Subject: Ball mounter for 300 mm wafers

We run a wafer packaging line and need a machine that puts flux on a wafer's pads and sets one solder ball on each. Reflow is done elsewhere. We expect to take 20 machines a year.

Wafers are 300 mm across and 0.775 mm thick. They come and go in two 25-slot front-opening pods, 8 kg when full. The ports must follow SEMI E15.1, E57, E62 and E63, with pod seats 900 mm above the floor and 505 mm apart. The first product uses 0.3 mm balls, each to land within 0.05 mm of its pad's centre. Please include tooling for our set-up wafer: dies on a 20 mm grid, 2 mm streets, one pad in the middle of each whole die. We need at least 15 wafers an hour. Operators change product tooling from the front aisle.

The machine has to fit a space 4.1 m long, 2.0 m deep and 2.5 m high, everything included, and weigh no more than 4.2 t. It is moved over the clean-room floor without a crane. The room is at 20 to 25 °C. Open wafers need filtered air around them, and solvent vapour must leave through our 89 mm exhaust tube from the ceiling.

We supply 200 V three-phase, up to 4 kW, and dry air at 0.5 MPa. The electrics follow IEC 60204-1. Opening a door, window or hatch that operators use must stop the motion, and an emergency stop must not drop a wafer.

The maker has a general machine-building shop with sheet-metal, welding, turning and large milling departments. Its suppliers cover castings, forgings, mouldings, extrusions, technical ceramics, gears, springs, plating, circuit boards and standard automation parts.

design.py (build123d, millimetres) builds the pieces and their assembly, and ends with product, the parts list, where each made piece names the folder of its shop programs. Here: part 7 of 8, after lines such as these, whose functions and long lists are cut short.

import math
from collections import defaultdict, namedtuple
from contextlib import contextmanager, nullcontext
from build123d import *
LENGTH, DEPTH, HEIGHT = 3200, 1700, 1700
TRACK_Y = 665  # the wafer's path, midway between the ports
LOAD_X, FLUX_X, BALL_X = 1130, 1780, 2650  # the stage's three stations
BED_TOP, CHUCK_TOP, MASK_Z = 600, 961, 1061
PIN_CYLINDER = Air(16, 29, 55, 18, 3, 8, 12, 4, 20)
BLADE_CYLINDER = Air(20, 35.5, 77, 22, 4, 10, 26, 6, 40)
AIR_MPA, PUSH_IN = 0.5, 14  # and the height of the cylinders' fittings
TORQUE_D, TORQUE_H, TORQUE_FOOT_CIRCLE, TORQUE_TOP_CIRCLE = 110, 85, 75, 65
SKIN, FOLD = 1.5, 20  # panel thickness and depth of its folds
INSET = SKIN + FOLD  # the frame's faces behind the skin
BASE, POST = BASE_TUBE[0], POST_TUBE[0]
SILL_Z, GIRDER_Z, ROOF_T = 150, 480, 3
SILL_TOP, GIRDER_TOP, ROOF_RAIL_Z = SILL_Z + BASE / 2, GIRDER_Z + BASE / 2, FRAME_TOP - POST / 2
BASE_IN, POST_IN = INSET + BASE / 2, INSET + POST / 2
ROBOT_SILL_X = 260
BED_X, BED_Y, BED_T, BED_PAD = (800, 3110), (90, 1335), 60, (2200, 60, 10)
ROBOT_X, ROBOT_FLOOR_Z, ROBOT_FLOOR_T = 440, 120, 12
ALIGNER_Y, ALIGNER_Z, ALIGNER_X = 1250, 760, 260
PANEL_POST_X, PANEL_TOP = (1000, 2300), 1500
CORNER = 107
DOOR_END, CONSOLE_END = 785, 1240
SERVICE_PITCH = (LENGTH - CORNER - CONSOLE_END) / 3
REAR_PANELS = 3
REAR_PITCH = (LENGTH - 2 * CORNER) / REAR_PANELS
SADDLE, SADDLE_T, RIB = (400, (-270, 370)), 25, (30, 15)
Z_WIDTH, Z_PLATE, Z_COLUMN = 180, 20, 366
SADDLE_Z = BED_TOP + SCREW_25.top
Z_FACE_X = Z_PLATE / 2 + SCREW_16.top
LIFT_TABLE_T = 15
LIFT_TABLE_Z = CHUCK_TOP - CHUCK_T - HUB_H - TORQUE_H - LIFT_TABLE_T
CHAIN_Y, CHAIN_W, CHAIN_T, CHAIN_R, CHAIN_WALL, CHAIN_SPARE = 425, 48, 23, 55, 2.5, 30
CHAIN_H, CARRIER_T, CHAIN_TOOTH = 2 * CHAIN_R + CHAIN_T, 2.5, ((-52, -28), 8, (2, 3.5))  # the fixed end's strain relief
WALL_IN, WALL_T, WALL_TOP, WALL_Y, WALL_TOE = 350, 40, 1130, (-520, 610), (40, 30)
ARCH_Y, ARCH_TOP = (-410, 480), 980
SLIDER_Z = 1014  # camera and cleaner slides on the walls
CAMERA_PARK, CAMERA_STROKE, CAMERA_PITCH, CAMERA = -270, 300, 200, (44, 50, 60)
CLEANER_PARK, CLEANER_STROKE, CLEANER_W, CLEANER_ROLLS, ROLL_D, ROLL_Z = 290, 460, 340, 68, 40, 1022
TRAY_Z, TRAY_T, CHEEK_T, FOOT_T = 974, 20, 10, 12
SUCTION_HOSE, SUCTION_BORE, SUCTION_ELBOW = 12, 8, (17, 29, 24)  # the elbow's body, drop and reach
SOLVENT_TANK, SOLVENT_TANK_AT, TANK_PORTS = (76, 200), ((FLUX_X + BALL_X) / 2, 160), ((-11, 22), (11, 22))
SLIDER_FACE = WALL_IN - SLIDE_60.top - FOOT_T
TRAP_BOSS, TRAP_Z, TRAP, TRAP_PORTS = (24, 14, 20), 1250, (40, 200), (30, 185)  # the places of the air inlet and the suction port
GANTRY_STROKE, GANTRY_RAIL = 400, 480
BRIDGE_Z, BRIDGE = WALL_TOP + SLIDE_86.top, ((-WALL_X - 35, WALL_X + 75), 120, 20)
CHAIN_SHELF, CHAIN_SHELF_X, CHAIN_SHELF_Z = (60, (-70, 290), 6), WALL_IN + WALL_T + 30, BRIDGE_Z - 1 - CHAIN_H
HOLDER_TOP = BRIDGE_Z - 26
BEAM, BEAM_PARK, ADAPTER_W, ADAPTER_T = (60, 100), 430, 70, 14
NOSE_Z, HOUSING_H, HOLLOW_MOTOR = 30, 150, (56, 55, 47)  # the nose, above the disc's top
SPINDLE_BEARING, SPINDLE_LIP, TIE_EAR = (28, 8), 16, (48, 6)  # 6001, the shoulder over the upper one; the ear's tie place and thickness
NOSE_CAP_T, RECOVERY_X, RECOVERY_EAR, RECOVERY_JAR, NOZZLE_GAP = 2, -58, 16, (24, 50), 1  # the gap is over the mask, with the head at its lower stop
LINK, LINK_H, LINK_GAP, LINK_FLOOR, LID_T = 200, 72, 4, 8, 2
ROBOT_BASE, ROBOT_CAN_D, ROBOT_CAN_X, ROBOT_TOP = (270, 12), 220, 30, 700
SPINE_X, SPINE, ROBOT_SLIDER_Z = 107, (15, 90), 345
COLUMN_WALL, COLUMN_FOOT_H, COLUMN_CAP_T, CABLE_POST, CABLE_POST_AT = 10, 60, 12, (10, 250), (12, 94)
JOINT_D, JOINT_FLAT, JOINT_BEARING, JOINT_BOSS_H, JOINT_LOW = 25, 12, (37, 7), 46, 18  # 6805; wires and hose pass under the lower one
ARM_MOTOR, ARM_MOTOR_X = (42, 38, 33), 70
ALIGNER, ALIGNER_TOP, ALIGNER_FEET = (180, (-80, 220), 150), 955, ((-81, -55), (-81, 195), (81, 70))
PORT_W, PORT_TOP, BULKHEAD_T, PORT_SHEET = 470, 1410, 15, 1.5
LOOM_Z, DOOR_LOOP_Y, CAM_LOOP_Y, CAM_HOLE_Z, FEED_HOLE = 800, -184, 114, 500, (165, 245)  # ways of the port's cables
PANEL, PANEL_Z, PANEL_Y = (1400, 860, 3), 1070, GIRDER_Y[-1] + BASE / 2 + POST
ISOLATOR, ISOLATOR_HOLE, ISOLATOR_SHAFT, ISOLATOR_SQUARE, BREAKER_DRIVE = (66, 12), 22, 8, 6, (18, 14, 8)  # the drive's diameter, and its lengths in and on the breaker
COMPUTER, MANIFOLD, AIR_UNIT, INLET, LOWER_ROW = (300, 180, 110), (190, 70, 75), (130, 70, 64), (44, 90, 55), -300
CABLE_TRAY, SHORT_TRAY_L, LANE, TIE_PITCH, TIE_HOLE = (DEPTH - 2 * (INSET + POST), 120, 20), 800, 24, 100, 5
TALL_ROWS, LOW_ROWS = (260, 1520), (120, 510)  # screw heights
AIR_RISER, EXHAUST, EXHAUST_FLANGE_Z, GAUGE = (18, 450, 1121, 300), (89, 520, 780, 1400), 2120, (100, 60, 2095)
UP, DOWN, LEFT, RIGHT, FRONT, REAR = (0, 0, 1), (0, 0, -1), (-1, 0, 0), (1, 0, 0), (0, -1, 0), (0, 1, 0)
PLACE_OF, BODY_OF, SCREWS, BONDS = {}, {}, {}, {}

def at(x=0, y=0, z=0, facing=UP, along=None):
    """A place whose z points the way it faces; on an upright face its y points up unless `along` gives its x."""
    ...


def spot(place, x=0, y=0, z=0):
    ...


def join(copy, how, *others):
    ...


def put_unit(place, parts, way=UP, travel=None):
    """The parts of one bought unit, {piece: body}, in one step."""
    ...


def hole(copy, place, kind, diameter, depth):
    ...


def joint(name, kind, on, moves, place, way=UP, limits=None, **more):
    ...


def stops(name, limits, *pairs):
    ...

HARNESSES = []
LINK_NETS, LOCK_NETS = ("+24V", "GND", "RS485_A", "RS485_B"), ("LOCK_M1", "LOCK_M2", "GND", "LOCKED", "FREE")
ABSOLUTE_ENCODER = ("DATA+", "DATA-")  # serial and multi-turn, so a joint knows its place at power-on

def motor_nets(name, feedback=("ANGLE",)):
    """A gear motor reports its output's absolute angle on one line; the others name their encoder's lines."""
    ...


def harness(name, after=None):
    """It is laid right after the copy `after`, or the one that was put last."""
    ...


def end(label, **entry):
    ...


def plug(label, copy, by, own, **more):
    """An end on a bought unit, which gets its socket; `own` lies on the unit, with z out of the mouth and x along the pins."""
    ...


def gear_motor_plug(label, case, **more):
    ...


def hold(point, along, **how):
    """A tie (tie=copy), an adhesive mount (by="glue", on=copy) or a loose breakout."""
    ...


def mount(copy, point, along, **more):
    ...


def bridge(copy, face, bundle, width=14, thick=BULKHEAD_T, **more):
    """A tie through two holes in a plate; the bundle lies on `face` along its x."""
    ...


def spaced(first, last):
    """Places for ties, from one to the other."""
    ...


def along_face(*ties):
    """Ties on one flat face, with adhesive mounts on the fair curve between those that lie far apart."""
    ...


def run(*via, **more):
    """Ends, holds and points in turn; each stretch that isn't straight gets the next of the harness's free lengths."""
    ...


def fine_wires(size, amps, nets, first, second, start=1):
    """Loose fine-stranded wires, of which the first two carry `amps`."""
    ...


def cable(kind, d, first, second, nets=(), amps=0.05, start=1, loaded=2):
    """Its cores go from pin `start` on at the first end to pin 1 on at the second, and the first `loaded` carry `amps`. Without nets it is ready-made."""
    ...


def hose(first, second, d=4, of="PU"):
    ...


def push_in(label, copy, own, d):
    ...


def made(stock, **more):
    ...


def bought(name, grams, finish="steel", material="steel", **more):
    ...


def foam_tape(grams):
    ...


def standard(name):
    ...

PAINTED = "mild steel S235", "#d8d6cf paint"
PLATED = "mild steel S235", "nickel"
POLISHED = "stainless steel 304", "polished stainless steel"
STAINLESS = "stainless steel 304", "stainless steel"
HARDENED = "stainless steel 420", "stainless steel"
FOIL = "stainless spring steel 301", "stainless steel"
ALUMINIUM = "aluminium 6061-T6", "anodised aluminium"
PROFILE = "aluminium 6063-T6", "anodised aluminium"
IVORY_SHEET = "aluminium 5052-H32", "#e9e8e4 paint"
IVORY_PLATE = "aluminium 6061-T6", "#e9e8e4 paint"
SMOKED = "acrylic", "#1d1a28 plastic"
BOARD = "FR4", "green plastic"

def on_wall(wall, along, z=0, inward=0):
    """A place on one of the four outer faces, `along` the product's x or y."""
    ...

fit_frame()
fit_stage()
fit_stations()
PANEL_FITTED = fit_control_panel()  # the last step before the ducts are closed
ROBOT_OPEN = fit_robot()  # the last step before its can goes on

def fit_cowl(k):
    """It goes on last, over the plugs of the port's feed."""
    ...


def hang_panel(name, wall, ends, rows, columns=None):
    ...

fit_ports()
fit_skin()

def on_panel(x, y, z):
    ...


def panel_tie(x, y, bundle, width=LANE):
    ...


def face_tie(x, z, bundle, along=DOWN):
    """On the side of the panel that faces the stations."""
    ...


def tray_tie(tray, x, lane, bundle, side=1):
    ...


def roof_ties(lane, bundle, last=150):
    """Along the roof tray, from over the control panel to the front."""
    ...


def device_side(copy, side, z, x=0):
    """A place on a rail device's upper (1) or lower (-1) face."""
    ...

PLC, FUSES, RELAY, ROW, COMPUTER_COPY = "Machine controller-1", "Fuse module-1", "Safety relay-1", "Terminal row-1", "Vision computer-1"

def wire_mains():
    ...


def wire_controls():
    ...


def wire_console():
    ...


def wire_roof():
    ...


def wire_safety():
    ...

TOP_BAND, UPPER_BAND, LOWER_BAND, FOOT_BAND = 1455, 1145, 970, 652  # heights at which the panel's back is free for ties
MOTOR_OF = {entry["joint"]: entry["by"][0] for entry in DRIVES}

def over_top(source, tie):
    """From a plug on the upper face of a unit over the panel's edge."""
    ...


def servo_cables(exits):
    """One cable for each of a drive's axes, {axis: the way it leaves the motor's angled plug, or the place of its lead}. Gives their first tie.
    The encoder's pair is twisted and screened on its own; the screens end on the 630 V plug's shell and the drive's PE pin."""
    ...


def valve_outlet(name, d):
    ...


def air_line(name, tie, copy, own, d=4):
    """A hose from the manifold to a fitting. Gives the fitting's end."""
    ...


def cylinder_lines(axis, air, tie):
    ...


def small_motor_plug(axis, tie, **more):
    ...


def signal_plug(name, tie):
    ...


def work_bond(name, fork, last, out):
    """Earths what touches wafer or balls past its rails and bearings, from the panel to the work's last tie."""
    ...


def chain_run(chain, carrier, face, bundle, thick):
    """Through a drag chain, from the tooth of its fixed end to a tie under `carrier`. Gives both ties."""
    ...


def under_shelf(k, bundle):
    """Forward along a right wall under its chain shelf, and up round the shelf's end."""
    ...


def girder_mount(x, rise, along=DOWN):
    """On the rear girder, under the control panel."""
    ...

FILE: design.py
def wire_loader():
    harness("Loader feed")  # the elevators' servos, the port boards and the lower door's switch
    top = servo_cables({f"port {k} elevator": LEFT for k in (1, 2)})
    behind, fork = [panel_tie(430, y, bundle) for y, bundle in ((-240, 12), (-360, 16))], girder_mount(1180, 33)
    floor = [tray_tie("Short cable tray-1", x, 2, 17) for x in range(300, -301, -TIE_PITCH)]
    ties = {y: tray_tie("Cable tray-1", y - DEPTH / 2, 2, 17 if y > 1100 else 12 if y > 700 else 8 if y > 600 else 5) for y in range(1350, 149, -TIE_PITCH)}
    run(*along_face(top, face_tie(1714, UPPER_BAND, 14), *[face_tie(x, LOWER_BAND, 14, LEFT) for x in spaced(1560, 1300)], *[face_tie(1180, z, 14) for z in (860, FOOT_BAND)]), fork)
    run(*behind, on_panel(430, -435, 45), (1200, 1390, 560), fork)
    run(fork, girder_mount(1180, -33), (1130, 1420, 270), *floor, (215, 1462, 245), *ties.values(), cover="ties")
    for k in (1, 2):
        port, tie = PLACE_OF[f"Port bulkhead-{k}"], ties[(750, 1150)[k - 1]]
        gland = hold(spot(port, BULKHEAD_T / 2, *FEED_HOLE), LEFT)
        run(tie, gland)
        run(gland, spot(port, -75, 120, 235), spot(port, -135, 0, 190), spot(port, -100, -95, 165), f"port {k} elevator")
        run(plug(f"link {k}", PLC, "pluggable 3.81 4", device_side(PLC, -1, 54, 85 + 25 * k), keyed="coding pins"), on_panel(350 + 20 * k, -150, 75), behind[0])
        run(gland, spot(port, -65, FEED_HOLE[0], 400), end(f"board {k}", board=f"Port control board-{k}", ref="J1"))
        cable("4x0.5 screened cable", 6.2, f"link {k}", f"board {k}", ("+24V_LINKS>+24V", *LINK_NETS[1:]), 1.4)
    run(plug("relay", RELAY, "pluggable 3.81 4", device_side(RELAY, -1, 70, -20)), on_panel(480, -150, 75), behind[0])
    run(ties[150], (175, 70, 205), *[mount("Long sill-1", (x, POST_IN, SILL_TOP + 3), RIGHT) for x in spaced(230, 470)], (535, 20, 197),
        mount("Long sill-1", (580, INSET - 3, SILL_Z + 12), (2, 0, -1)), plug("door", "Door switch-2", "lead", at(-25, 0, 5, LEFT)))
    cable("4x0.25 cable", 4.8, "relay", "door", ("TEST1", "S4_1", "TEST2", "S4_2"), 0.01)


def pipe_air():
    def fitting(label, copy, own):
        return push_in(label, copy, own, 8)

    harness("Air supply hose")
    down = [mount("Mounting panel-1", on_panel(660, y, 4.5), DOWN) for y in spaced(320, -220)]
    run(plug("riser", "Riser fitting-1", "fitting", at(z=-28, facing=DOWN)), (1135, AIR_RISER[3] + 40, 1585), (1165, AIR_RISER[3] + 90, 1635), *roof_ties(4, 8, AIR_RISER[3] + 150)[::-1], on_panel(540, 560, 50), on_panel(650, 430, 45),
        *down, on_panel(655, -275, 25), fitting("inlet", "Air service unit-1", at(AIR_UNIT[0] / 2, 0, 36, RIGHT)))
    hose("riser", "inlet", 8)
    harness("Manifold hose")
    run(fitting("outlet", "Air service unit-1", at(-AIR_UNIT[0] / 2, 0, 36, LEFT)), fitting("manifold", "Valve manifold-1", at(MANIFOLD[0] / 2, 0, 36, RIGHT)))
    hose("outlet", "manifold", 8)
    harness("Ejector hose")  # it branches off ahead of the dump valve, so that a stop drops no wafer
    run(fitting("branch", "Air service unit-1", at(-AIR_UNIT[0] / 2, 0, 52, LEFT)), fitting("ejectors", "Valve manifold-1", at(MANIFOLD[0] / 2, 0, 52, RIGHT)))
    hose("branch", "ejectors", 8)


def wire_stage():
    def on_saddle(x, y, bundle, along=FRONT, **more):
        return bridge("Saddle-1", at(LOAD_X + x, TRACK_Y + y, SADDLE_Z + SADDLE_T, UP, along), bundle, thick=SADDLE_T, **more)

    harness("Stage X lead")
    low = BED_TOP + 4.6
    run(*along_face(servo_cables({"stage X": LEFT}), *[face_tie(2254, z, 9) for z in (UPPER_BAND, 860, 700)]),
        *[mount("Bed-1", (x, y, low), way, after="Saddle-1") for x, y, way in ((2215, 1275, FRONT), (2235, 1160, (1, -1, 0)))],
        *[mount("Bed-1", (x, 1130, low), RIGHT) for x in spaced(2360, 2920)], "stage X")

    harness("Stage loom")
    gate, fork = face_tie(1690, 765, 10, RIGHT), face_tie(1880, 680, 17)
    upper = face_tie(1894, UPPER_BAND, 14)
    run(*along_face(servo_cables({"stage Y": REAR, "stage Z": UP}), upper))
    run(*along_face(servo_cables({"stage theta": Rot(0, 0, 20) * at(0, TORQUE_D / 2, 12, REAR)}), upper))
    run(*along_face(upper, face_tie(1894, LOWER_BAND, 14)), (1880, PANEL_Y - 28, 820), fork)
    run(*along_face(gate, fork), cover="ties")
    fixed, moving = chain_run("Stage drag chain-1", "Chain carrier-1", at(LOAD_X + 24, TRACK_Y + CHAIN_Y, BED_TOP + CHAIN_H + 1, DOWN, LEFT), 17, CARRIER_T)
    run(fork, mount("Bed-1", (1950, 1295, BED_TOP + 11), (1, -1, 0)), mount("Bed-1", (2020, 1175, BED_TOP + 11), FRONT), (2000, 1115, BED_TOP + 11), fixed, cover="ties")
    entry, first, second, turn = on_saddle(130, 315, 18), on_saddle(130, 188, 18), on_saddle(45, 135, 15, LEFT), on_saddle(-40, 205, 12, REAR)
    run(moving, (1195, TRACK_Y + CHAIN_Y, 725), (1242, 1065, 720), entry, first, second, turn, cover="ties")
    run(second, mount("Saddle-1", (LOAD_X - 75, TRACK_Y + 125, SADDLE_Z + SADDLE_T + 3.7), (-3, -1, 0), after="Chain carrier-1"), *[on_saddle(-130, y, 6.4, after="Chain carrier-1") for y in spaced(20, -165)], "stage Y")
    back = LOAD_X + Z_FACE_X + Z_PLATE
    run(first, (back + 30, 780, 735), (back + 8, 705, 742), bridge("Z column-1", at(back, TRACK_Y, 675, RIGHT, DOWN), 6.8, thick=Z_PLATE),
        *[mount("Z column-1", (back + 4, TRACK_Y, z), DOWN) for z in spaced(550, 430)], "stage Z")
    lift = bridge("Lift table-1", at(LOAD_X - 40, TRACK_Y + 115, LIFT_TABLE_Z + LIFT_TABLE_T, UP, FRONT), 12)
    run(turn, (1090, 925, 715), (1090, 980, 765), (1090, 920, 818), lift, cover="braid")
    run(lift, "stage theta")
    for port in cylinder_lines("lift pins", PIN_CYLINDER, gate):
        run(lift, port)
    run(lift, (1098, 742, 835), (1120, 765, 868), air_line("chuck", gate, "Vacuum fitting-1", at(z=16)))
    run(lift, plug("pin sensors", MOTOR_OF["lift pins"], "lead", at(0, PIN_CYLINDER.square / 2, -PIN_CYLINDER.body / 2, REAR)))
    cable("4x0.14 robot cable", 3.8, signal_plug("pin sensors", gate), "pin sensors", ("+24V_SENSORS", "GND", "PINS_UP", "PINS_DOWN"))
    run(entry, mount("Saddle-1", (LOAD_X + 85, TRACK_Y + 265, SADDLE_Z + SADDLE_T + 2.4), LEFT), (LOAD_X + 22, TRACK_Y + 265, 728), plug("scale", "Scale read head-1", "lead", at()))
    cable("4x0.14 screened robot cable", 3.8, signal_plug("stage scale", gate), "scale", ("+5V", "GND", "SCALE_DATA+", "SCALE_DATA-"), 0.25)
    work_bond("stage", fork, lift, REAR)


def wire_left_wall(name, x, axis, fork, first_socket, *top):
    """A station's two fixed motors and its cameras, whose cables hang in a loop before the stage's track."""
    k, outer, inner = 1 if name == "flux" else 2, x - WALL_IN - WALL_T, x - WALL_IN
    wall, beam, face = f"Left station wall-{k}", f"Camera beam-{k}", TRACK_Y + CAMERA_PARK - 8
    run(servo_cables({axis: FRONT, f"{name} cameras": REAR}), (HARNESSES[-1]["holds"][fork]["at"][0], PANEL_Y - 25, 1250), fork)
    run(fork, (outer + 5, 1320, 1050), (inner + 8, 1280, 1020), *[mount(wall, (inner + 3.7, y, SLIDER_Z), FRONT) for y in spaced(1200, 960)], f"{name} cameras")
    plug_y = HARNESSES[-1]["ends"][axis]["at"][1]
    mounts = {y: mount(wall, (outer - 5.5, y, 1020), FRONT) for y in range(1200, 319, -110)}
    run(fork, (outer - 12, 1330, 1040), *mounts.values())
    run(mounts[min(y for y in mounts if y > plug_y)], (outer - 12, plug_y - 100, 1070), (outer - 5, plug_y - 115, 1170), axis)
    loop = bridge(wall, at(inner, 245, 1015, RIGHT, (0, 1, -1)), 7, thick=WALL_T), bridge(beam, at(x - 215, face, SLIDER_Z, FRONT), 7, thick=16)
    run(mounts[320], (outer - 22, 230, 1055), (outer + 15, 196, 1064), (inner + 14, 212, 1050), loop[0])
    run(loop[0], (inner + 30, 300, 860), (inner + 65, 345, 820), (inner + 85, 378, 900), (inner + 90, face - 5, 990), loop[1], cover="braid")
    for n in (0, 1):
        source = plug(f"port {n + 1}", COMPUTER_COPY, "RJ45", at(first_socket + 22 * n, COMPUTER[1] / 2 - 12, 70, REAR, RIGHT), keyed="labels")
        if top[1:]:
            run(source, (HARNESSES[-1]["ends"][source]["at"][0] + 20, PANEL_Y + 50, PANEL_TOP + 8), top[0])
        else:
            over_top(source, top[0])
        over = [mount(beam, (x - 80, face + 3, SLIDER_Z + 32.5), RIGHT), (x - 30, face - 10, SLIDER_Z + 36)] if n else []
        run(loop[1], *[(x - 150, face - 4, SLIDER_Z + 32)] * n, *over, plug(f"camera {n + 1}", f"Alignment camera-{2 * k - 1 + n}", "M12 8", at(CAMERA[0] / 2, 14, 10, RIGHT), keyed="labels"))
        cable("Cat6 robot cable", 4, source, f"camera {n + 1}", amps=0.1)
    run(*top[:-1], *along_face(top[-1], fork))


def wire_flux_station():
    harness("Flux wall loom")
    wire_left_wall("flux", FLUX_X, "squeegee Y", face_tie(1425, UPPER_BAND, 13), -60, face_tie(1465, TOP_BAND, 9))

    harness("Squeegee loom")
    gate, fork = face_tie(1690, 835, 19, RIGHT), face_tie(1930, 850, 15, RIGHT)
    run(gate, face_tie(1810, 842, 15, RIGHT), fork, cover="ties")
    park, top = TRACK_Y + GANTRY_STROKE / 2, BRIDGE_Z + BRIDGE[2]
    fixed, moving = chain_run("Gantry drag chain-1", "Squeegee bridge-1", at(FLUX_X + CHAIN_SHELF_X, park - 20, BRIDGE_Z, DOWN, REAR), 11, BRIDGE[2])
    shelf = under_shelf(1, 13)
    run(fork, face_tie(2020, 855, 15, RIGHT), (2120, 1366, 880), (2185, 1310, 960), *shelf, fixed, cover="ties")
    ties = [bridge("Squeegee bridge-1", at(FLUX_X + x, park, top, UP, LEFT), 11, thick=BRIDGE[2]) for x in (260, 130)]
    run(moving, (2198, park - 85, 1195), (2175, park - 85, 1218), mount("Squeegee bridge-1", (FLUX_X + 360, park - 48, top + 6), (-4, 3, 0)), *ties, cover="braid")
    between = bridge("Squeegee bridge-1", at(FLUX_X - 24, park, top, UP, LEFT), 6, thick=BRIDGE[2])
    run(*along_face(ties[-1], between))
    for k, (axis, side) in enumerate((("rear blade", 1), ("front blade", -1)), 1):
        for port in cylinder_lines(axis, BLADE_CYLINDER, gate):
            run(ties[-1], port)
        run(between, (FLUX_X - 65, park + 4 * side, top), (FLUX_X - 80, park + 6 * side, BRIDGE_Z - 5), (FLUX_X - 50, park + 22 * side, HOLDER_TOP + 8), plug(axis, f"Blade load cell-{k}", "lead", at(-10 * side, 0, 10, (-side, 0, 0))))
        cable("4x0.14 screened robot cable", 3.4, signal_plug(f"{axis} force", gate), axis, [f"CELL{k}_{net}" for net in ("E+", "E-", "S+", "S-")], 0.02)
    rise, hang = face_tie(1984, LOWER_BAND, 8, UP), face_tie(2056, UPPER_BAND, 11)
    run(fork, *along_face(rise, face_tie(1984, UPPER_BAND, 8, UP)), (2020, PANEL_Y - 6, 1195), hang)
    run(*along_face(servo_cables({"cleaner": REAR}), hang))
    run(hang, (2100, 1340, 1000), mount("Right station wall-1", (FLUX_X + WALL_IN - 3.7, 1240, 968), FRONT), "cleaner")
    rest = TRACK_Y + CLEANER_PARK
    tab = bridge("Cleaner tray-1", at(FLUX_X + SLIDER_FACE - 17, rest + 95, TRAY_Z + TRAY_T, UP, FRONT), 7.5, thick=TRAY_T, after="Cleaner tray-1")
    run(hang, (2050, 1320, 850), (2050, 1230, 740), (2050, 1140, 850), (2056, 1100, 980), tab, cover="braid")
    run(tab, gear_motor_plug("cloth", MOTOR_OF["cloth take-up"], after=MOTOR_OF["cloth take-up"]))  # plugged and tied on the bench
    cable("5x0.14 robot cable", 4.6, small_motor_plug("cloth take-up", gate), "cloth", motor_nets("CLOTH"), 0.42)
    parting = mount("Cleaner tray-1", (FLUX_X + SLIDER_FACE - 17, rest + 32, TRAY_Z + TRAY_T + 4), FRONT, after="Cleaner tray-1")
    run(tab, parting)
    pump, outlet = (at(*point, SOLVENT_TANK[1] + PUSH_IN) for point in TANK_PORTS)
    forward = [mount("Right station wall-1", (FLUX_X + WALL_IN + WALL_T + 4.5, y, ARCH_TOP + 15), FRONT) for y in spaced(510, 270)]
    forward.append(mount("Right station wall-1", (FLUX_X + WALL_IN + WALL_T + 4.5, 190, ARCH_TOP - 65), DOWN))
    run(shelf[-2], *forward)
    run(forward[-1], air_line("solvent pump", gate, "Solvent tank-1", pump))
    run(forward[-1], plug("tank", "Solvent tank-1", "fitting", outlet))
    run(parting, (2047, rest - 14, 1020), (2010, rest - 16, 1048), plug("jets", "Solvent fitting-1", "fitting", at(z=16)))
    hose("tank", "jets", of="PFA")
    air, suction = (at(0, -TRAP[0] / 2 - PUSH_IN, z, FRONT) for z in TRAP_PORTS)
    harness("Trap air hose")
    wall = FLUX_X - WALL_IN + 3.5
    run(valve_outlet("suction", 6), (1500, 1438, 772), (1505, 1385, 775), mount("Left station wall-1", (wall, 1240, 790), FRONT), mount("Left station wall-1", (wall, 1165, 920), UP),
        push_in("ejector", "Flux trap-1", air, 6))
    hose("suction valve", "ejector", 6)
    harness("Suction hose")
    run(plug("bar", "Suction elbow-1", "fitting", at(0, SUCTION_ELBOW[2], -SUCTION_ELBOW[1], REAR)), (1775, 1090, 965), (1720, 1190, 840), (1610, 1260, 810), (1510, 1305, 940),
        push_in("trap", "Flux trap-1", suction, SUCTION_BORE))
    hose("bar", "trap", SUCTION_HOSE)


def wire_ball_station():
    harness("Ball wall loom")
    flange = [mount("Mounting panel-1", (x, PANEL_Y + 16, PANEL_Z + PANEL[1] / 2 + PANEL[2] + 4), RIGHT) for x in spaced(1600, 2135)]
    wire_left_wall("ball", BALL_X, "head Y", face_tie(2215, UPPER_BAND, 13), -120, *flange, (2195, PANEL_Y - 8, PANEL_TOP + 5), face_tie(2215, TOP_BAND - 15, 9))

    harness("Head loom")
    gate, fork = face_tie(1690, 800, 10, RIGHT), face_tie(2164, 700, 15)
    run(*along_face(gate, face_tie(1960, 800, 10, RIGHT), fork))
    run(*along_face(servo_cables({"head X": RIGHT, "head Z": RIGHT}), *[face_tie(2164, z, 14) for z in (UPPER_BAND, LOWER_BAND)], fork))
    park, beam_top = TRACK_Y + BEAM_PARK, BRIDGE_Z + BEAM[1]
    fixed, moving = chain_run("Gantry drag chain-2", "Gantry beam-1", at(BALL_X + CHAIN_SHELF_X, park - 20, BRIDGE_Z, DOWN, REAR), 15, BRIDGE[2])
    run(fork, *[mount("Bed-1", (x, BED_Y[1] - 8, BED_TOP + 8), RIGHT) for x in spaced(2228, 2950)], (3060, 1320, 650),
        mount("Right station wall-2", (BALL_X + WALL_IN + WALL_T + 8, 1262, 790), UP), (3050, 1290, 930), *under_shelf(2, 15), fixed, cover="ties")
    run(moving, (3085, 1025, 1195), (3112, 1015, 1245), (3095, 1030, 1293), "head X")
    motor = MOTOR_OF["head spin"]
    x = spot(PLACE_OF[motor])[0]
    fixed, carried = chain_run("Gantry drag chain-3", "Head chain carrier-1", at(x + 20, park, beam_top + CHAIN_H + 1, DOWN, LEFT), 13, 6)
    run(moving, mount(MOTOR_OF["head X"], (3057, 1022, BRIDGE_Z + BEAM[1] / 2), UP), (3050, 1065, 1285),
        *[mount("Gantry beam-1", (BALL_X + along, park, beam_top + 7), LEFT) for along in spaced(308, 170)], fixed, cover="ties")
    run(carried, (x + 95, 1065, 1460), (x + 70, 1015, 1512), "head Z")
    head = bridge("Spindle housing-1", PLACE_OF[motor] * at(TIE_EAR[0], -10, along=FRONT), 10.5, thick=TIE_EAR[1])
    run(carried, (x + 100, 1060, 1410), (x + 95, 980, 1370), head, cover="braid")
    run(head, (x + 8, 825, 1335), plug("spin", motor, "lead", at(-18, -HOLLOW_MOTOR[0] / 2, 20, FRONT)))
    cable("6x0.5 robot cable", 6.4, small_motor_plug("head spin", gate), "spin", motor_nets("SPIN", ("A", "B")), 2.1)
    front = mount(motor, spot(PLACE_OF[motor], 10, -HOLLOW_MOTOR[0] / 2 - 4, 35), (-1, 0, 1))
    run(head, (x + 38, 848, 1325), front)
    run(front, air_line("ball dose", gate, "Dose fitting-1", at(z=16)))
    run(front, spot(PLACE_OF[motor], -40, -36, 45), air_line("ball recovery", gate, "Recovery jar-1", at(z=RECOVERY_JAR[1] + PUSH_IN)))
    work_bond("head", fork, head, FRONT)


def wire_robot():
    def in_link(link, *points):
        return [spot(PLACE_OF[link], *point) for point in points]

    harness("Robot loom", ROBOT_OPEN)
    spine, gate = ROBOT_X + SPINE_X + SPINE[0] / 2, face_tie(1490, 718, 13, (-1, 0, -1))
    fork = face_tie(1430, FOOT_BAND, 17)
    top = servo_cables({"robot lift": LEFT, "robot shoulder": at(-15, facing=DOWN)})
    run(*along_face(top, face_tie(1804, UPPER_BAND, 14), *[face_tie(x, 880, 14, LEFT) for x in (1640, 1510)]), *along_face(mount("Mounting panel-1", (1430, PANEL_Y - 7.5, 790), DOWN), fork))
    run(gate, fork, cover="ties")
    floor = [tray_tie("Short cable tray-1", x, 1, 17) for x in range(300, -201, -TIE_PITCH)]
    run(fork, girder_mount(1430, 33), *[girder_mount(x, -33, LEFT) for x in (1360, 1270)], (1150, 1430, 340), *floor, cover="ties")

    post = [mount("Aligner post-1", (ALIGNER_X, ALIGNER_Y + BASE / 2 + 5, z), UP) for z in spaced(400, 620)]
    run(floor[-1], (330, 1395, 260), *post)
    back, aligner = ALIGNER[1][1], MOTOR_OF["prealigner"]
    for x, target in ((-20, plug("prealigner", aligner, "M12 4", at(-20, back, 40, REAR), exit=list(DOWN), amps=4)), (20, air_line("prealigner", gate, aligner, at(20, back, 40, REAR)))):
        run(post[-1], (ALIGNER_X + x, 1400, 705), (ALIGNER_X + x, 1495, 735), target)
    cable("4x0.5 screened cable", 6.2, signal_plug("prealigner", gate), "prealigner", ("+24V_LINKS", *LINK_NETS[1:]), 2.1)

    along = [mount("Cross member-2", (ROBOT_SILL_X + BASE / 2 + 7.5, y, SILL_Z), FRONT) for y in spaced(1270, 1005)]
    entry = mount("Robot base-1", (ROBOT_X - 20, TRACK_Y + 85, ROBOT_FLOOR_Z + ROBOT_BASE[1] + 7.5), FRONT)
    run(floor[-1], (355, 1420, 236), *along, bridge("Robot floor-1", at(ROBOT_X - 50, TRACK_Y + 222, ROBOT_FLOOR_Z, UP, (1, -2, 0)), 14), entry, cover="ties")
    run(entry, mount("Robot base-1", (ROBOT_X - 22, TRACK_Y + 5, ROBOT_FLOOR_Z + ROBOT_BASE[1] + 4), FRONT), "robot lift")
    edge, ledge = TRACK_Y + SPINE[1] / 2, PLACE_OF["Column foot-1"] * Pos(0, 0, COLUMN_FOOT_H / 2)
    hole("Robot spine-1", at(spine - SPINE[0] / 2, edge - 8, 360, LEFT), "clearance", TIE_HOLE, SPINE[0])
    hang, foot = hold((spine, edge + 6.3, 360), DOWN, tie="Robot spine-1"), bridge("Column foot-1", ledge * at(0, 28, 7.5, FRONT, UP), 8, thick=TORQUE_D / 2 - 28, after="Column foot-1")
    run(entry, (412, 708, 180), (425, 738, 265), hold(spot(PLACE_OF["Cable post-1"], -11, -2, 238), UP, tie="Cable post-1"), (500, 745, 432), hang, cover="braid")
    run(hang, (550, 718, 250), (497, 712, 190), (442, 692, 250), foot, cover="braid")
    run(foot, "robot shoulder")

    upper, fore, socket = "Upper arm-1", "Forearm-1", at(-ARM_MOTOR[0] / 2, 0, 32, LEFT)
    shoulder, elbow = (hold(spot(PLACE_OF[bush], z=-z), UP, by=bush) for bush, z in (("Shoulder loom bush-1", 2.25), ("Elbow loom bush-1", 3.75)))
    past = (8, 12, 30), (40, 25, 18), (ARM_MOTOR_X, 25, 12), (100, 22, 13), (130, 4, 13), (LINK - 38, 0, 4), (LINK - 10, 0, 12), (LINK, 0, JOINT_LOW + 20)  # a link's whole length takes up the twist
    run(foot, shoulder, *in_link(upper, *past), elbow)
    run(shoulder, plug("elbow", MOTOR_OF["robot elbow"], "JST PH 6", socket, after="@upper arm", fitted_in_place=True))
    run(elbow, plug("wrist", MOTOR_OF["robot wrist"], "JST PH 6", socket, after="@forearm", fitted_in_place=True))
    run(elbow, *in_link(fore, *past), air_line("robot", gate, "Hose barb-1", at(z=7), 3))
    cable("6x0.14 robot cable", 4, small_motor_plug("robot elbow", gate), "elbow", motor_nets("ELBOW", ABSOLUTE_ENCODER), 0.85)
    source = small_motor_plug("robot wrist", gate, cover="sleeve")
    fine_wires("AWG26", 0.85, motor_nets("WRIST", ABSOLUTE_ENCODER), source, "wrist")  # they bear the elbow's twist


wire_mains()
wire_controls()
wire_console()
wire_roof()
wire_safety()
wire_loader()
pipe_air()
wire_stage()
wire_flux_station()
wire_ball_station()
wire_robot()


def close_up():
    """The panels that stay off until the machine is wired."""
    for k, name in enumerate(["Rear panel"] * (REAR_PANELS - 1) + ["Isolator panel"]):
        panel = hang_panel(name, REAR, (CORNER + k * REAR_PITCH, CORNER + (k + 1) * REAR_PITCH), TALL_ROWS)
    face = on_wall(REAR, *spot(PLACE_OF["Main breaker-1"])[::2])
    plate, handle = put_unit(face, {"Isolator plate": "frame", "Isolator handle": "isolator"}, travel=260)
    hole(panel, face, "clearance", ISOLATOR_HOLE + 0.3, SKIN)
    join(plate, "snap", panel)  # by its own ring nut
    joint("isolator", "hinge", "frame", "isolator", face, UP, (0, 90), holds_by=[plate, handle])
    stops("isolator", (0, 90), (handle, plate))
    near, far = FOLD + 0.5, DEPTH - FOLD - 0.5
    hang_panel("End panel", RIGHT, (near, DEPTH / 2), TALL_ROWS, {POST_IN: -13, DEPTH / 2: -13})
    hang_panel("End panel", RIGHT, (DEPTH / 2, far), TALL_ROWS, {DEPTH / 2: 13, DEPTH - POST_IN: 13})
    for k in range(3):
        hang_panel("Service panel", FRONT, (CONSOLE_END + k * SERVICE_PITCH, CONSOLE_END + (k + 1) * SERVICE_PITCH), LOW_ROWS)
    for k in (1, 2):
        fit_cowl(k)


close_up()


# ---- Bill of pieces ----
PIECES = {
    "Servo 100W case": bought("AC servo motor 40 flange, 0.1 kW, 3000 rpm, absolute encoder", 435, "black paint"),
    "Servo 100W shaft": bought("AC servo motor 40 flange, 0.1 kW, 3000 rpm, absolute encoder", 46),
    "Brake servo 100W case": bought("AC servo motor 40 flange, 0.1 kW, 3000 rpm, absolute encoder, brake 0.32 N m", 640, "black paint"),
    "Brake servo 100W shaft": bought("AC servo motor 40 flange, 0.1 kW, 3000 rpm, absolute encoder, brake 0.32 N m", 60),
    "Servo 200W case": bought("AC servo motor 60 flange, 0.2 kW, 3000 rpm, absolute encoder", 783, "black paint"),
    "Servo 200W shaft": bought("AC servo motor 60 flange, 0.2 kW, 3000 rpm, absolute encoder", 117),
    "Brake servo 400W case": bought("AC servo motor 60 flange, 0.4 kW, 3000 rpm, absolute encoder, brake 1.3 N m", 1357, "black paint"),
    "Brake servo 400W shaft": bought("AC servo motor 60 flange, 0.4 kW, 3000 rpm, absolute encoder, brake 1.3 N m", 203),
    "Servo 750W case": bought("AC servo motor 80 flange, 0.75 kW, 3000 rpm, absolute encoder", 2088, "black paint"),
    "Servo 750W shaft": bought("AC servo motor 80 flange, 0.75 kW, 3000 rpm, absolute encoder", 312),
    "Coupling 8": bought("bellows coupling with clamp hubs, 2 N m, 25 x 32, bore 8", 28, "aluminium"),
    "Coupling 14": bought("bellows coupling with clamp hubs, 10 N m, 40 x 44, bores 10 and 14", 94, "aluminium"),
    "Coupling 19": bought("bellows coupling with clamp hubs, 15 N m, 49 x 59, bores 17 and 19", 170, "aluminium"),
    "Gear motor case": bought("planetary gear motor 36 mm, 24 V 10 W, 30 rpm, 2 N m, absolute angle encoder (PWM) on the output shaft", 330, "black paint"),
    "Gear motor shaft": bought("planetary gear motor 36 mm, 24 V 10 W, 30 rpm, 2 N m, absolute angle encoder (PWM) on the output shaft", 20),
    "Torque motor stator": bought("direct-drive rotary motor 110 x 85, 3 N m, crossed roller bearing, absolute encoder", 2400, "black paint"),
    "Torque motor rotor": bought("direct-drive rotary motor 110 x 85, 3 N m, crossed roller bearing, absolute encoder", 1600),
    "Long sill": made(PAINTED),
    "Cross member": made(PAINTED),
    "Base leg": made(PAINTED),
    "Base top rail": made(PAINTED),
    "Bed girder": made(PAINTED),
    "Bed pad": made(PAINTED),
    "Loader post": made(PAINTED),
    "Process post": made(PAINTED),
    "Long roof rail": made(PAINTED),
    "End roof rail": made(PAINTED),
    "Batten": made(PAINTED),
    "Hinge batten": made(PAINTED),
    "Door batten": made(PAINTED),
    "Console batten": made(PAINTED),
    "Window batten": made(PAINTED),
    "Port wall batten": made(PAINTED),
    "Short batten": made(PAINTED),
    "Window bar": made(PAINTED),
    "Port post": made(PAINTED),
    "Robot floor": made(PAINTED),
    "Aligner post": made(PAINTED),
    "Aligner shelf": made(PAINTED),
    "Panel post": made(PAINTED),
    "Foot bar": made(PAINTED),
    "Drip tray": made(("PP ESD", "black plastic")),
    "Cable tray": made(PAINTED),
    "Short cable tray": made(PAINTED),
    "Roof cable tray": made(STAINLESS),
    "Loader lacing bar": made(PAINTED),
    "Process lacing bar": made(PAINTED),
    "Rear lacing bar": made(PAINTED),
    "Earth stud": bought("weld earth stud M6 with contact flange and nut", 9, "stainless steel"),
    "Floor plate": made(("mild steel S235", "#3a3632 paint")),
    "Small floor plate": made(("mild steel S235", "#1c1c20 paint")),
    "Levelling foot": bought("rigid machine foot with lock nut, stud M16 x 100, steel base 80", 280, "zinc steel"),
    "Bed": made(PLATED),
    "Rail seat": made(PLATED),
    "Stage X rail": bought("profile rail 30 with two blocks, 1880 long, 38.7 kN", 8400, "ground steel"),
    "Stage X block": bought("profile rail 30 with two blocks, 1880 long, 38.7 kN", 880, "ground steel"),
    "Stage scale": bought("self-adhesive stainless scale 15 x 1.6, 1620 long, absolute track", 300, "stainless steel", "stainless steel"),
    "Scale read head": bought("absolute linear encoder head, 0.1 um, with two limit sensors, 5 V", 90, "black paint", "aluminium"),
    "Stage Y rail": bought("profile rail 25 with two blocks, 316 long, 26.5 kN", 1015, "ground steel"),
    "Stage Y block": bought("profile rail 25 with two blocks, 316 long, 26.5 kN", 510, "ground steel"),
    "Stage Z rail": bought("profile rail 25 with two blocks, 280 long, 26.5 kN", 900, "ground steel"),
    "Stage Z block": bought("profile rail 25 with two blocks, 280 long, 26.5 kN", 510, "ground steel"),
    "Stage X screw": bought("ground ball screw and nut 25 x 25, travel 1540, 16.6 kN", 6200),
    "Stage X nut": bought("ground ball screw and nut 25 x 25, travel 1540, 16.6 kN", 658),
    "Stage Y screw": bought("ground ball screw and nut 16 x 5, travel 30, 13.5 kN", 175),
    "Stage Y nut": bought("ground ball screw and nut 16 x 5, travel 30, 13.5 kN", 220),
    "Stage Z screw": bought("ground ball screw and nut 16 x 5, travel 100, 13.5 kN", 285),
    "Stage Z nut": bought("ground ball screw and nut 16 x 5, travel 100, 13.5 kN", 220),
    "Fixed support 25": bought("fixed screw support with angular contact bearings, bumper and motor seat 80, axis 44 high", 2600, "blackened steel"),
    "Fixed support 16": bought("fixed screw support with angular contact bearings, bumper and motor seat 60, axis 32 high", 1300, "blackened steel"),
    "Free support 25": bought("free screw support with ball bearing and bumper, axis 44 high", 690, "blackened steel"),
    "Free support 16": bought("free screw support with ball bearing and bumper, axis 32 high", 320, "blackened steel"),
    "Nut bracket 25": made(ALUMINIUM),
    "Nut bracket 16": made(ALUMINIUM),
    "Saddle": made(PLATED),
    "Y table": made(PLATED),
    "Z column": made(PLATED),
    "Z ram": made(PLATED),
    "Lift table": made(ALUMINIUM),
    "Theta hub": made(ALUMINIUM),
    "Chuck shim": bought("laminated shim washer 5.3 x 10 x 0.5, peelable in layers of 0.01", 0.2, "stainless steel", "stainless steel"),
    "Pin cylinder barrel": bought("compact air cylinder 16 x 20, inside thread M4, with two sensors", 92, "aluminium", "aluminium"),
    "Pin cylinder rod": bought("compact air cylinder 16 x 20, inside thread M4, with two sensors", 20),
    "Pin plate": made(ALUMINIUM),
    "Pin guide bush": bought("linear ball bushing 6 x 12 x 19", 8),
    "Pin guide shaft": bought("hardened and ground linear shaft 6 h6 x 50", 11),
    "Lift pin": made(("PEEK ESD", "black plastic")),
    "Vacuum chuck": made(("aluminium 6061-T6", "black anodised aluminium")),
    "Vacuum fitting": bought("push-in fitting M5, tube 4", 4, "nickel", "brass"),
    "Mask support": made(ALUMINIUM),
    "Wafer": bought("silicon wafer 300 mm", 128, "#59607a paint", "silicon", prop=True),
    "Stage drag chain": bought("drag chain 18 x 37 inside, R 55, travel 1540", 420, "black plastic", "PA6-GF30"),
    "Chain carrier": made(STAINLESS),
    "Left station wall": made(PLATED),
    "Right station wall": made(PLATED),
    "Mask rail": made(("aluminium 6061-T6", "nickel")),  # plated, so that it earths the mask through wall and bed
    "Mask stop": standard("ISO2338 8x40"),
    "Mask frame": made(("aluminium A356", "nickel")),
    "Flux mask foil": made(FOIL),
    "Ball mask foil": made(FOIL),

    "Ball mask ribs": made(("polyimide", "#b8741a plastic")),
    "Mask clamp screw": bought("knurled thumb screw M8 x 20", 38, "stainless steel"),
    "Mask clamp plunger": bought("spring plunger M8 x 22 with round pin, hexagon socket and locking patch, 30 N", 6, "blackened steel"),
    "Slide 300 body": bought("ball screw slide 60 wide, 12 x 10, travel 300", 2300, "blackened steel"),
    "Slide 300 screw": bought("ball screw slide 60 wide, 12 x 10, travel 300", 330),
    "Slide 300 carriage": bought("ball screw slide 60 wide, 12 x 10, travel 300", 480),
    "Cleaner slide body": bought("ball screw slide 60 wide, 12 x 10, travel 460", 3200, "blackened steel"),
    "Cleaner slide screw": bought("ball screw slide 60 wide, 12 x 10, travel 460", 470),
    "Cleaner slide carriage": bought("ball screw slide 60 wide, 12 x 10, travel 460", 480),
    "Head slide body": bought("ball screw slide 60 wide, 12 x 10, travel 50", 950, "blackened steel"),
    "Head slide screw": bought("ball screw slide 60 wide, 12 x 10, travel 50", 110),
    "Head slide carriage": bought("ball screw slide 60 wide, 12 x 10, travel 50", 480),
    "Gantry slide body": bought("ball screw slide 86 wide, 15 x 10, travel 400", 5600, "blackened steel"),
    "Gantry slide screw": bought("ball screw slide 86 wide, 15 x 10, travel 400", 680),
    "Gantry slide carriage": bought("ball screw slide 86 wide, 15 x 10, travel 400", 1400),
    "Gantry rail": bought("profile rail 20 with one block, 480 long, 17.8 kN", 1060, "ground steel"),
    "Gantry block": bought("profile rail 20 with one block, 480 long, 17.8 kN", 300, "ground steel"),
    "Gantry riser": made(ALUMINIUM),
    "Chain shelf": made(PLATED),
    "Gantry drag chain": bought("drag chain 18 x 37 inside, R 55, travel 400", 200, "black plastic", "PA6-GF30"),
    "Slider foot": made(ALUMINIUM),
    "Cleaner foot": made(ALUMINIUM),
    "Camera beam": made(ALUMINIUM),
    "Alignment camera": bought("up-and-down alignment camera with prism, lens and coaxial light, Ethernet-powered 48 V 4 W", 320, "black paint", "aluminium"),
    "Cleaner tray": made(ALUMINIUM),
    "Cleaner cheek": made(ALUMINIUM),
    "Cleaner motor cheek": made(ALUMINIUM),
    "Suction bar": made(ALUMINIUM),
    "Suction elbow": bought("push-in elbow M12 x 1, tube 12", 32, "nickel", "brass"),
    "Solvent bar": made(STAINLESS),
    "Solvent tank": bought("stainless solvent tank 0.7 l with air-driven dosing pump, 0.2 ml a stroke", 620, "stainless steel", "stainless steel"),
    "Fume pipe": made(STAINLESS),
    "Fume pipe plug": made(STAINLESS),
    "Trap boss": made(STAINLESS),
    "Flux trap": bought("multi-stage vacuum ejector 300 l/min with liquid separator and filter, ported exhaust M16 x 1.5", 640, "aluminium", "aluminium"),
    "Solvent fitting": bought("stainless push-in fitting M5, tube 4, EPDM seal", 4, "stainless steel", "stainless steel"),
    "Cloth roller": made(ALUMINIUM),
    "Roller pin": made(STAINLESS),
    "Roller dowel": standard("ISO2338 8x20"),
    "Roll brake washer": bought("curved spring washer 19 x 8.4 x 0.3, free height 2.5, 34 N a mm", 0.5, "bright steel", "spring steel", flexible=True),
    "Cloth roll": bought("lint-free wiping cloth 310 wide, on a core of 20", 70, "white plastic", "felt"),
    "Cloth web": bought("lint-free wiping cloth 310 wide", 4, "white plastic", "felt", flexible=True),
    "Squeegee bridge": made(ALUMINIUM),
    "Squeegee bush": bought("linear ball bushing 12 x 21 x 30", 40),
    "Squeegee guide rod": made(("hardened shaft steel", "chrome")),
    "Blade cylinder barrel": bought("compact air cylinder 20 x 40, low friction, spring-applied end lock at the raised end, inside thread M6", 185, "aluminium", "aluminium"),
    "Blade cylinder rod": bought("compact air cylinder 20 x 40, low friction, spring-applied end lock at the raised end, inside thread M6", 55),
    "Blade load cell": bought("in-line load cell 200 N, two studs M6", 45, "stainless steel"),
    "Blade holder": made(ALUMINIUM),
    "Flux blade": made(("rubber PU", "#c9822b rubber")),
    "Blade clamp": made(STAINLESS),
    "Gantry beam": made(ALUMINIUM),
    "Head adapter": made(ALUMINIUM),
    "Head chain carrier": made(ALUMINIUM),
    "Spindle housing": made(ALUMINIUM),
    "Spindle nose cap": made(STAINLESS),
    "Spindle bearing outer": standard("BEARING 6001"),
    "Spindle bearing inner": standard("BEARING 6001"),
    "Spindle spacer": made(STAINLESS),
    "Spindle wave washer": bought("wave spring washer for bearing 6001, 27.6 x 23 x 0.3, 40 N", 0.43, "bright steel", "spring steel", flexible=True),
    "Hollow shaft": made(STAINLESS),
    "Head motor case": bought("hollow-shaft servo motor 56, 24 V 50 W, 0.4 N m, bore 12, encoder", 520, "black paint"),
    "Head motor rotor": bought("hollow-shaft servo motor 56, 24 V 50 W, 0.4 N m, bore 12, encoder", 130),
    "Head disc": made(ALUMINIUM),
    "Sweeper": made(("felt", "#4a4a4e felt")),
    "Feeder block": made((ALUMINIUM[0], "nickel")),
    "Feed tube": made(STAINLESS),
    "Dose fitting": bought("push-in fitting M5, tube 4, with 0.3 orifice and 40 um screen", 4, "nickel", "brass"),
    "Recovery nozzle": made(STAINLESS),
    "Recovery jar": bought("antistatic vacuum filter jar 15 ml with stand pipe and 20 um screen, M5, tube 4", 22, "clear", "PC"),
    "Ball hopper": made(STAINLESS),
    "Hopper lid": made(("acetal (POM)", "black plastic")),
    "Robot base": made(ALUMINIUM),
    "Cable post": made(ALUMINIUM),
    "Robot spine": made(PLATED),
    "Lift slide body": bought("ball screw slide 60 wide, 12 x 5, travel 300", 2300, "blackened steel"),
    "Lift slide screw": bought("ball screw slide 60 wide, 12 x 5, travel 300", 330),
    "Lift slide carriage": bought("ball screw slide 60 wide, 12 x 5, travel 300", 480),
    "Robot can": made(("aluminium 5052-H32", "anodised aluminium")),
    "Robot top": made(ALUMINIUM),
    "Column foot": made(ALUMINIUM),
    "Robot column": made(ALUMINIUM),
    "Column cap": made(ALUMINIUM),
    "Column pin": bought("coiled spring pin 5 x 20, ISO 8750", 2, material="spring steel"),
    "Upper arm": made(ALUMINIUM),
    "Forearm": made(ALUMINIUM),
    "Upper arm lid": made(STAINLESS),
    "Forearm lid": made(STAINLESS),
    "Joint shaft": made(STAINLESS),
    "Joint bearing outer": standard("BEARING 6805"),
    "Joint bearing inner": standard("BEARING 6805"),
    "Joint spacer": made(STAINLESS),
    "Wire way seal": made(("PET", "#b9bbbd plastic")),
    "Shoulder loom bush": bought("split cable grip bush for a 20 mm hole, bundle 6.5", 2, "black rubber", "rubber"),
    "Elbow loom bush": bought("split cable grip bush for an 8 mm hole, bundle 4.7", 0.4, "black rubber", "rubber"),
    "Joint pulley": bought("toothed pulley 3 mm pitch, 48 teeth, bore 25, long hub", 62, "aluminium", "aluminium"),
    "Motor pulley": bought("toothed pulley 3 mm pitch, 20 teeth, bore 6", 10, "aluminium", "aluminium"),
    "Arm belt": bought("toothed belt 3 mm pitch, 9 wide, endless, 363 long", 6, "black rubber", "rubber", flexible=True),
    "Arm motor case": bought("flat servo gear motor 42, 24 V 20 W, ratio 30, 0.9 N m, serial multi-turn absolute encoder", 260, "black paint"),
    "Arm motor shaft": bought("flat servo gear motor 42, 24 V 20 W, ratio 30, 0.9 N m, serial multi-turn absolute encoder", 8),
    "Robot hand": made(ALUMINIUM),
    "Hose barb": bought("miniature rotary barb fitting M3, tube 3 x 2, turns without end", 0.8, "nickel", "brass"),
    "Blade O-ring": standard("ORING 4x1"),
    "Robot blade": made(("ceramic Al2O3", "#26282c plastic")),
    "Robot blade cover": made(STAINLESS),
    "Prealigner body": bought("wafer prealigner 300 mm: stepper motor with vacuum spindle and encoder, line sensor, 24 V 50 W", 7500, "#d5d7da paint", "aluminium"),
    "Prealigner spindle": bought("wafer prealigner 300 mm: stepper motor with vacuum spindle and encoder, line sensor, 24 V 50 W", 150, "black plastic", "aluminium"),
    "Port bulkhead": made(("aluminium tooling plate", "#b9bbbd paint")),
    "Loom grommet": bought("rubber grommet for a 28 mm hole, 28 x 24, 15 mm panel", 4, "black rubber", "rubber"),
    "Feed grommet": bought("rubber grommet for a 45 mm hole, 45 x 40, 15 mm panel", 8, "black rubber", "rubber"),
    "Port trim": made(IVORY_SHEET),
    "Port sensor trim": made(IVORY_SHEET),
    "Port head cover": made(IVORY_SHEET),
    "Indicator panel": made(("acrylic", "#2c3350 plastic")),
    "Indicator tape": foam_tape(5),
    "Indicator diffuser": made(("acrylic", "white plastic")),
    "Port lamp board": made(BOARD),
    "Port control board": made(BOARD),
    "Board post": bought("snap-top board post 15 high, stud M4", 1, "white plastic", "PA6"),
    "Pod sensor": bought("photoelectric sensor for the hand-over zone, 24 V", 30, "black plastic", "ABS"),
    "Port brace": made(ALUMINIUM),
    "Port deck": made(IVORY_PLATE),
    "Port table skirt": made(IVORY_SHEET),
    "Port key pad": bought("self-adhesive membrane key, 1 NO", 1, "#2c3350 plastic", "PET"),
    "Port cowl": made(IVORY_SHEET),
    "Cowl pillar": made(ALUMINIUM),
    "Cowl knob": bought("knurled plastic knob 32, stud M5 x 10", 14, "black plastic", "PA6"),
    "Dock rail": bought("profile rail 20 with one block, 160 long, 17.8 kN", 350, "ground steel"),
    "Dock block": bought("profile rail 20 with one block, 160 long, 17.8 kN", 300, "ground steel"),
    "Dock plate": made(IVORY_PLATE),
    "Placement sensor": bought("fixed-focus reflective sensor M8 x 1 with lock nut, range 3, NPN, 24 V", 9, "stainless steel", "stainless steel"),
    "Pod pin": made(HARDENED),
    "Lock actuator case": bought("flat rotary actuator 24 V 3 W, 90 degrees, 0.3 N m, with end switches", 70, "black paint"),
    "Lock actuator shaft": bought("flat rotary actuator 24 V 3 W, 90 degrees, 0.3 N m, with end switches", 6),
    "Pod lock": made(STAINLESS),
    "Cam crank": made(STAINLESS),
    "Cam follower": bought("cam follower 10, stud M5", 9),
    "Opener slide body": bought("ball screw slide 60 wide, 12 x 5, travel 360", 2600, "blackened steel"),
    "Opener slide screw": bought("ball screw slide 60 wide, 12 x 5, travel 360", 380),
    "Opener slide carriage": bought("ball screw slide 60 wide, 12 x 5, travel 360", 480),
    "Opener arm": made(ALUMINIUM),
    "Opener shelf": made(ALUMINIUM),
    "Opener pedestal": made(ALUMINIUM),
    "Port door": made(("aluminium tooling plate", "#8b8d90 paint")),
    "Mapping sensor": bought("reflective laser sensor M8 x 1 with lock nut, range 120, NPN, 24 V", 15, "stainless steel", "stainless steel"),
    "Door pin": made(HARDENED),
    "Latch key": made(("stainless steel 17-4PH", "stainless steel")),
    "Key crank": made(STAINLESS),
    "Key rod": made(STAINLESS),
    "Key rod pivot": bought("pivot screw, shoulder 6 x 3.4, M4", 3),
    "Key motor mount": made(ALUMINIUM),
    "Pod shell": bought("wafer pod 300 mm, 25 slots", 3100, "#4a0d14 plastic", "PC", prop=True),
    "Pod frame": bought("wafer pod 300 mm, 25 slots", 480, "black plastic", "PC", prop=True),
    "Pod door": bought("wafer pod 300 mm, 25 slots", 1200, "#7a0f16 plastic", "PC", prop=True),
    "Mounting panel": made(("galvanised steel DX51D", "zinc steel")),
    "Cabinet side": made(PAINTED),
    "Cabinet floor": made(PAINTED),
    "Cabinet head": made(PAINTED),
    "Cabinet fan": bought("snap-in cabinet fan with guard for a cut-out of 125, 24 V 6 W, 100 m3/h", 420, "#2b2d31 plastic", "ABS"),
    "Panel edge grommet": bought("edge grommet for a cut-out of 160 x 115, 3 mm panel", 14, "black rubber", "rubber"),
    "Twin servo drive": bought("two-axis servo drive 200 V, 2 x 0.4 kW, safe torque off", 1500, "#2b2d31 plastic", "aluminium and PC"),
    "Stage servo drive": bought("single-axis servo drive 200 V, 0.75 kW, safe torque off", 1600, "#2b2d31 plastic", "aluminium and PC"),
    "DIN rail": bought("top-hat rail 35 x 7.5, 1200 long", 400, "zinc steel"),
    "Main breaker": bought("earth-leakage breaker 3-pole 200 V 20 A with rotary drive, rail mount", 480, "#e2e2dc plastic", "PA6"),
    "Main breaker drive": bought("earth-leakage breaker 3-pole 200 V 20 A with rotary drive, rail mount", 8, "black plastic", "PA6"),
    "Isolator plate": bought("padlockable door-coupling rotary handle 66, with detents and shaft", 45, "#e0b81c plastic", "PA6"),
    "Isolator handle": bought("padlockable door-coupling rotary handle 66, with detents and shaft", 115, "#d5182a plastic", "PA6 and steel"),
    "Drive breaker": bought("circuit breaker 3-pole 200 V 13 A, rail mount", 360, "#e2e2dc plastic", "PA6"),
    "Branch breaker": bought("circuit breaker 2-pole 200 V 6 A, rail mount", 240, "#e2e2dc plastic", "PA6"),
    "Drive contactor": bought("contactor 3-pole 18 A, coil 24 V, mirror contact, rail mount", 480, "#55585c plastic", "PA6"),
    "Safety relay": bought("safety relay with eight two-channel inputs, two force-guided 8 A contact paths and off-delayed outputs, 24 V, rail mount", 450, "#e0b81c plastic", "PA6"),
    "Control supply": bought("switch-mode supply 200 V to 24 V 20 A 480 W, rail mount", 1040, "aluminium", "aluminium"),
    "Fuse module": bought("electronic fuse 24 V, eight channels of 1 to 8 A, rail mount", 300, "#2b2d31 plastic", "PC"),
    "Machine controller": bought("PLC with motion bus, three fused RS-485 links on a supply input of their own, 0.5 A limited sensor supply, two bridge inputs, scale input, 64 in, 48 out, 24 V, rail mount", 1300, "#2b2d31 plastic", "PC"),
    "Small motor drive": bought("six-axis drive for 24 V motors with encoders, rail mount", 450, "#2b2d31 plastic", "PC"),
    "Terminal row": bought("row of 12 terminals 6 mm2, bridged in pairs, four on earth, rail mount", 240, "#8c9094 plastic", "PA6"),
    "Wire duct": bought("slotted wiring duct 50 x 60, 1220 long", 510, "#8c9094 plastic", "PVC"),
    "Duct cover": bought("snap-on cover for wiring duct 50, 1220 long", 140, "#8c9094 plastic", "PVC"),
    "Vision computer": bought("fanless industrial computer with four camera ports, 24 V 60 W", 4200, "#55585c paint", "aluminium"),
    "Valve manifold": bought("manifold of six solenoid valves 24 V and two regulators, and four vacuum ejectors on an inlet of their own", 1250, "#c9cbcd plastic", "aluminium"),
    "Air service unit": bought("lockable shut-off, 24 V dump valve, 0.01 um filter and regulator with gauge, branch ahead of the dump valve, G1/4", 950, "#c9cbcd paint", "aluminium"),
    "Supply inlet": bought("heavy-duty inlet, 3 poles and earth, 200 V 35 A, surface housing", 220, "#8c9094 paint", "aluminium"),
    "Corner panel": made(POLISHED),
    "Hinge corner panel": made(POLISHED),
    "Console panel": made(POLISHED),
    "Console lower panel": made(POLISHED),
    "Service panel": made(POLISHED),
    "Apron panel": made(POLISHED),
    "Header panel": made(POLISHED),
    "Rear panel": made(POLISHED),
    "Isolator panel": made(POLISHED),
    "End panel": made(POLISHED),
    "Port wall head": made(POLISHED),
    "Port wall strip": made(POLISHED),
    "Port wall panel": made(POLISHED),
    "Loader door": made(POLISHED),
    "Lower loader door": made(POLISHED),
    "Door pane": made(SMOKED),
    "Door pane tape": foam_tape(9),
    "Hinge strip": made(STAINLESS),
    "Lower hinge strip": made(STAINLESS),
    "Door hinge fixed leaf": bought("stainless surface hinge 54 x 72", 65, "#c8cede paint", "stainless steel"),
    "Door hinge moving leaf": bought("stainless surface hinge 54 x 72", 50, "#c8cede paint", "stainless steel"),
    "Door bumper": bought("self-adhesive door bumper 12 x 12", 1.5, "#b9bbc2 rubber", "rubber"),
    "Door latch": bought("snap-in flush pull 64 x 130", 90, "#8d929c paint", "ABS"),
    "Door pull": bought("snap-in recessed pull 150 x 45", 45, "black plastic", "ABS"),
    "Door switch": bought("coded magnetic safety switch with holding magnet, 2 NC, 24 V", 45, "#c02a22 plastic", "PA6"),
    "Door magnet": bought("coded magnet for the safety switch, self-adhesive", 30, "#c02a22 plastic", "PA6"),
    "Guard switch": bought("RFID safety switch, two channels, range 30 mm, 24 V", 40, "#c02a22 plastic", "PA6"),
    "Guard tag": bought("coded tag 20 x 2 for the RFID safety switch, self-adhesive", 1, "#1d1a28 plastic", "PA6"),
    "Ioniser bar": bought("ioniser bar 600 long, ten emitters, 24 V 6 W", 650, "#dfe0e6 plastic", "ABS"),
    "Door pocket": bought("clear card holder 216 x 205", 190, "clear", "acrylic"),
    "Door pocket tape": foam_tape(4),
    "Lot card": bought("self-adhesive lot card 122 x 90", 4, "white plastic", "card"),
    "Console pocket": bought("clear holder 210 x 175 for the pointing device", 160, "clear", "acrylic"),
    "Console pocket tape": foam_tape(4),
    "Touch pad": bought("self-adhesive USB touch pad 120 x 50, 5 V", 70, "white plastic", "ABS"),
    "Cord grommet": bought("grommet 4.2 x 8 for a wall of 4.5", 1, "white rubber", "rubber"),
    "Monitor bezel": bought("touch monitor 15 inch, 24 V 25 W, snap-in panel mount", 3000, "#25252b plastic", "ABS and steel"),
    "Monitor glass": bought("touch monitor 15 inch, 24 V 25 W, snap-in panel mount", 260, "#b99a8a plastic", "glass"),
    "Button plate": made(("stainless steel 304", "brushed stainless steel")),
    "Green button": bought("snap-in push button 16 mm with board pins, 1 NO, green LED 10 mA", 9, "#22c46a plastic", "PC"),
    "Amber button": bought("snap-in push button 16 mm with board pins, 1 NO, amber LED 10 mA", 9, "#d98a1e plastic", "PC"),
    "Red button": bought("snap-in push button 16 mm with board pins, 1 NO, red LED 10 mA", 9, "#a81622 plastic", "PC"),
    "White button": bought("snap-in push button 16 mm with board pins, 1 NO, white LED 10 mA", 9, "#f1e6d4 plastic", "PC"),
    "Button board": made(BOARD),
    "Stop button head": bought("emergency stop head 22 mm, mushroom 40, twist release", 30, "#d5182a plastic", "PA6"),
    "Stop contact block": bought("contact block 2 NC with ring nut M22, positive opening", 32, "black plastic", "PA6"),
    "Stop guard": bought("guard collar 76 for a 22 mm stop button", 35, "black plastic", "PA6"),
    "Stop collar": bought("backing ring 60 for a 22 mm stop button", 5, "#6d6f7a plastic", "PA6"),
    "Console ledge": made(POLISHED),
    "Stylus": bought("touch pen 12 x 150", 15, "white plastic", "ABS"),
    "Window track": made(PROFILE),
    "Window jamb": made(PROFILE),
    "Sash rail": made(PROFILE),
    "Sash glide": bought("snap-in UHMW-PE glide channel 7 x 9 for a tongue of 4, off the roll", 33, "white plastic", "UHMW-PE"),
    "Sash stile": made(PROFILE),
    "Sash pane": made(SMOKED),
    "Slot cover": bought("snap-in slot cover strip 16 x 3.5, 975 long", 21, "#4a63d8 plastic", "PVC"),
    "Sash handle": bought("bow handle 100, bar 10, tapped M4", 32, "anodised aluminium", "aluminium"),
    "Loader roof": made(STAINLESS),
    "Flux roof": made(STAINLESS),
    "Ball roof": made(STAINLESS),
    "Filter unit": bought("low fan filter unit 575 x 575 x 180, H14, 460 m3/h, 200 V 60 W", 12000, "aluminium", "aluminium and filter paper"),
    "Hatch kerb": made(PROFILE),
    "Hatch rail": made(PROFILE),
    "Hatch back rail": made(PROFILE),
    "Hatch stile": made(PROFILE),
    "Hatch pane": made(SMOKED),
    "Hatch pane tape": foam_tape(11),
    "Hatch hinge fixed leaf": bought("friction torque hinge 54 x 72, 7 N m", 75, "black paint", "zinc"),
    "Hatch hinge moving leaf": bought("friction torque hinge 54 x 72, 7 N m", 50, "black paint", "zinc"),
    "Hatch stop": made(IVORY_PLATE),
    "Hatch buffer": bought("self-adhesive buffer strip 30 x 30 x 300", 150, "#23253a rubber", "rubber"),
    "Ioniser control": bought("ioniser controller, 24 V 15 W", 1600, "#c9cbd8 paint"),
    "Ioniser run lamp": bought("ioniser controller, 24 V 15 W", 7, "#22e08a plastic", "PC"),
    "Ioniser fault lamp": bought("ioniser controller, 24 V 15 W", 7, "#6d1022 plastic", "PC"),
    "Alarm sounder": bought("melody sounder 100, 24 V 3 W, stud M16", 420, "#8f90a0 paint", "ABS"),
    "Roof nut": bought("ring nut M16 x 1", 7, "nickel", "brass"),
    "Tower stem": bought("slim signal tower 30 mm, three LED tiers, 24 V 3 W", 70, "#dfe0e6 plastic", "ABS"),
    "Tower green tier": bought("slim signal tower 30 mm, three LED tiers, 24 V 3 W", 15, "#3fb57a plastic", "PC"),
    "Tower amber tier": bought("slim signal tower 30 mm, three LED tiers, 24 V 3 W", 15, "#e8c33a plastic", "PC"),
    "Tower red tier": bought("slim signal tower 30 mm, three LED tiers, 24 V 3 W", 15, "#d5182a plastic", "PC"),
    "Air riser": made(("stainless steel 304", "#eef0f4 paint")),
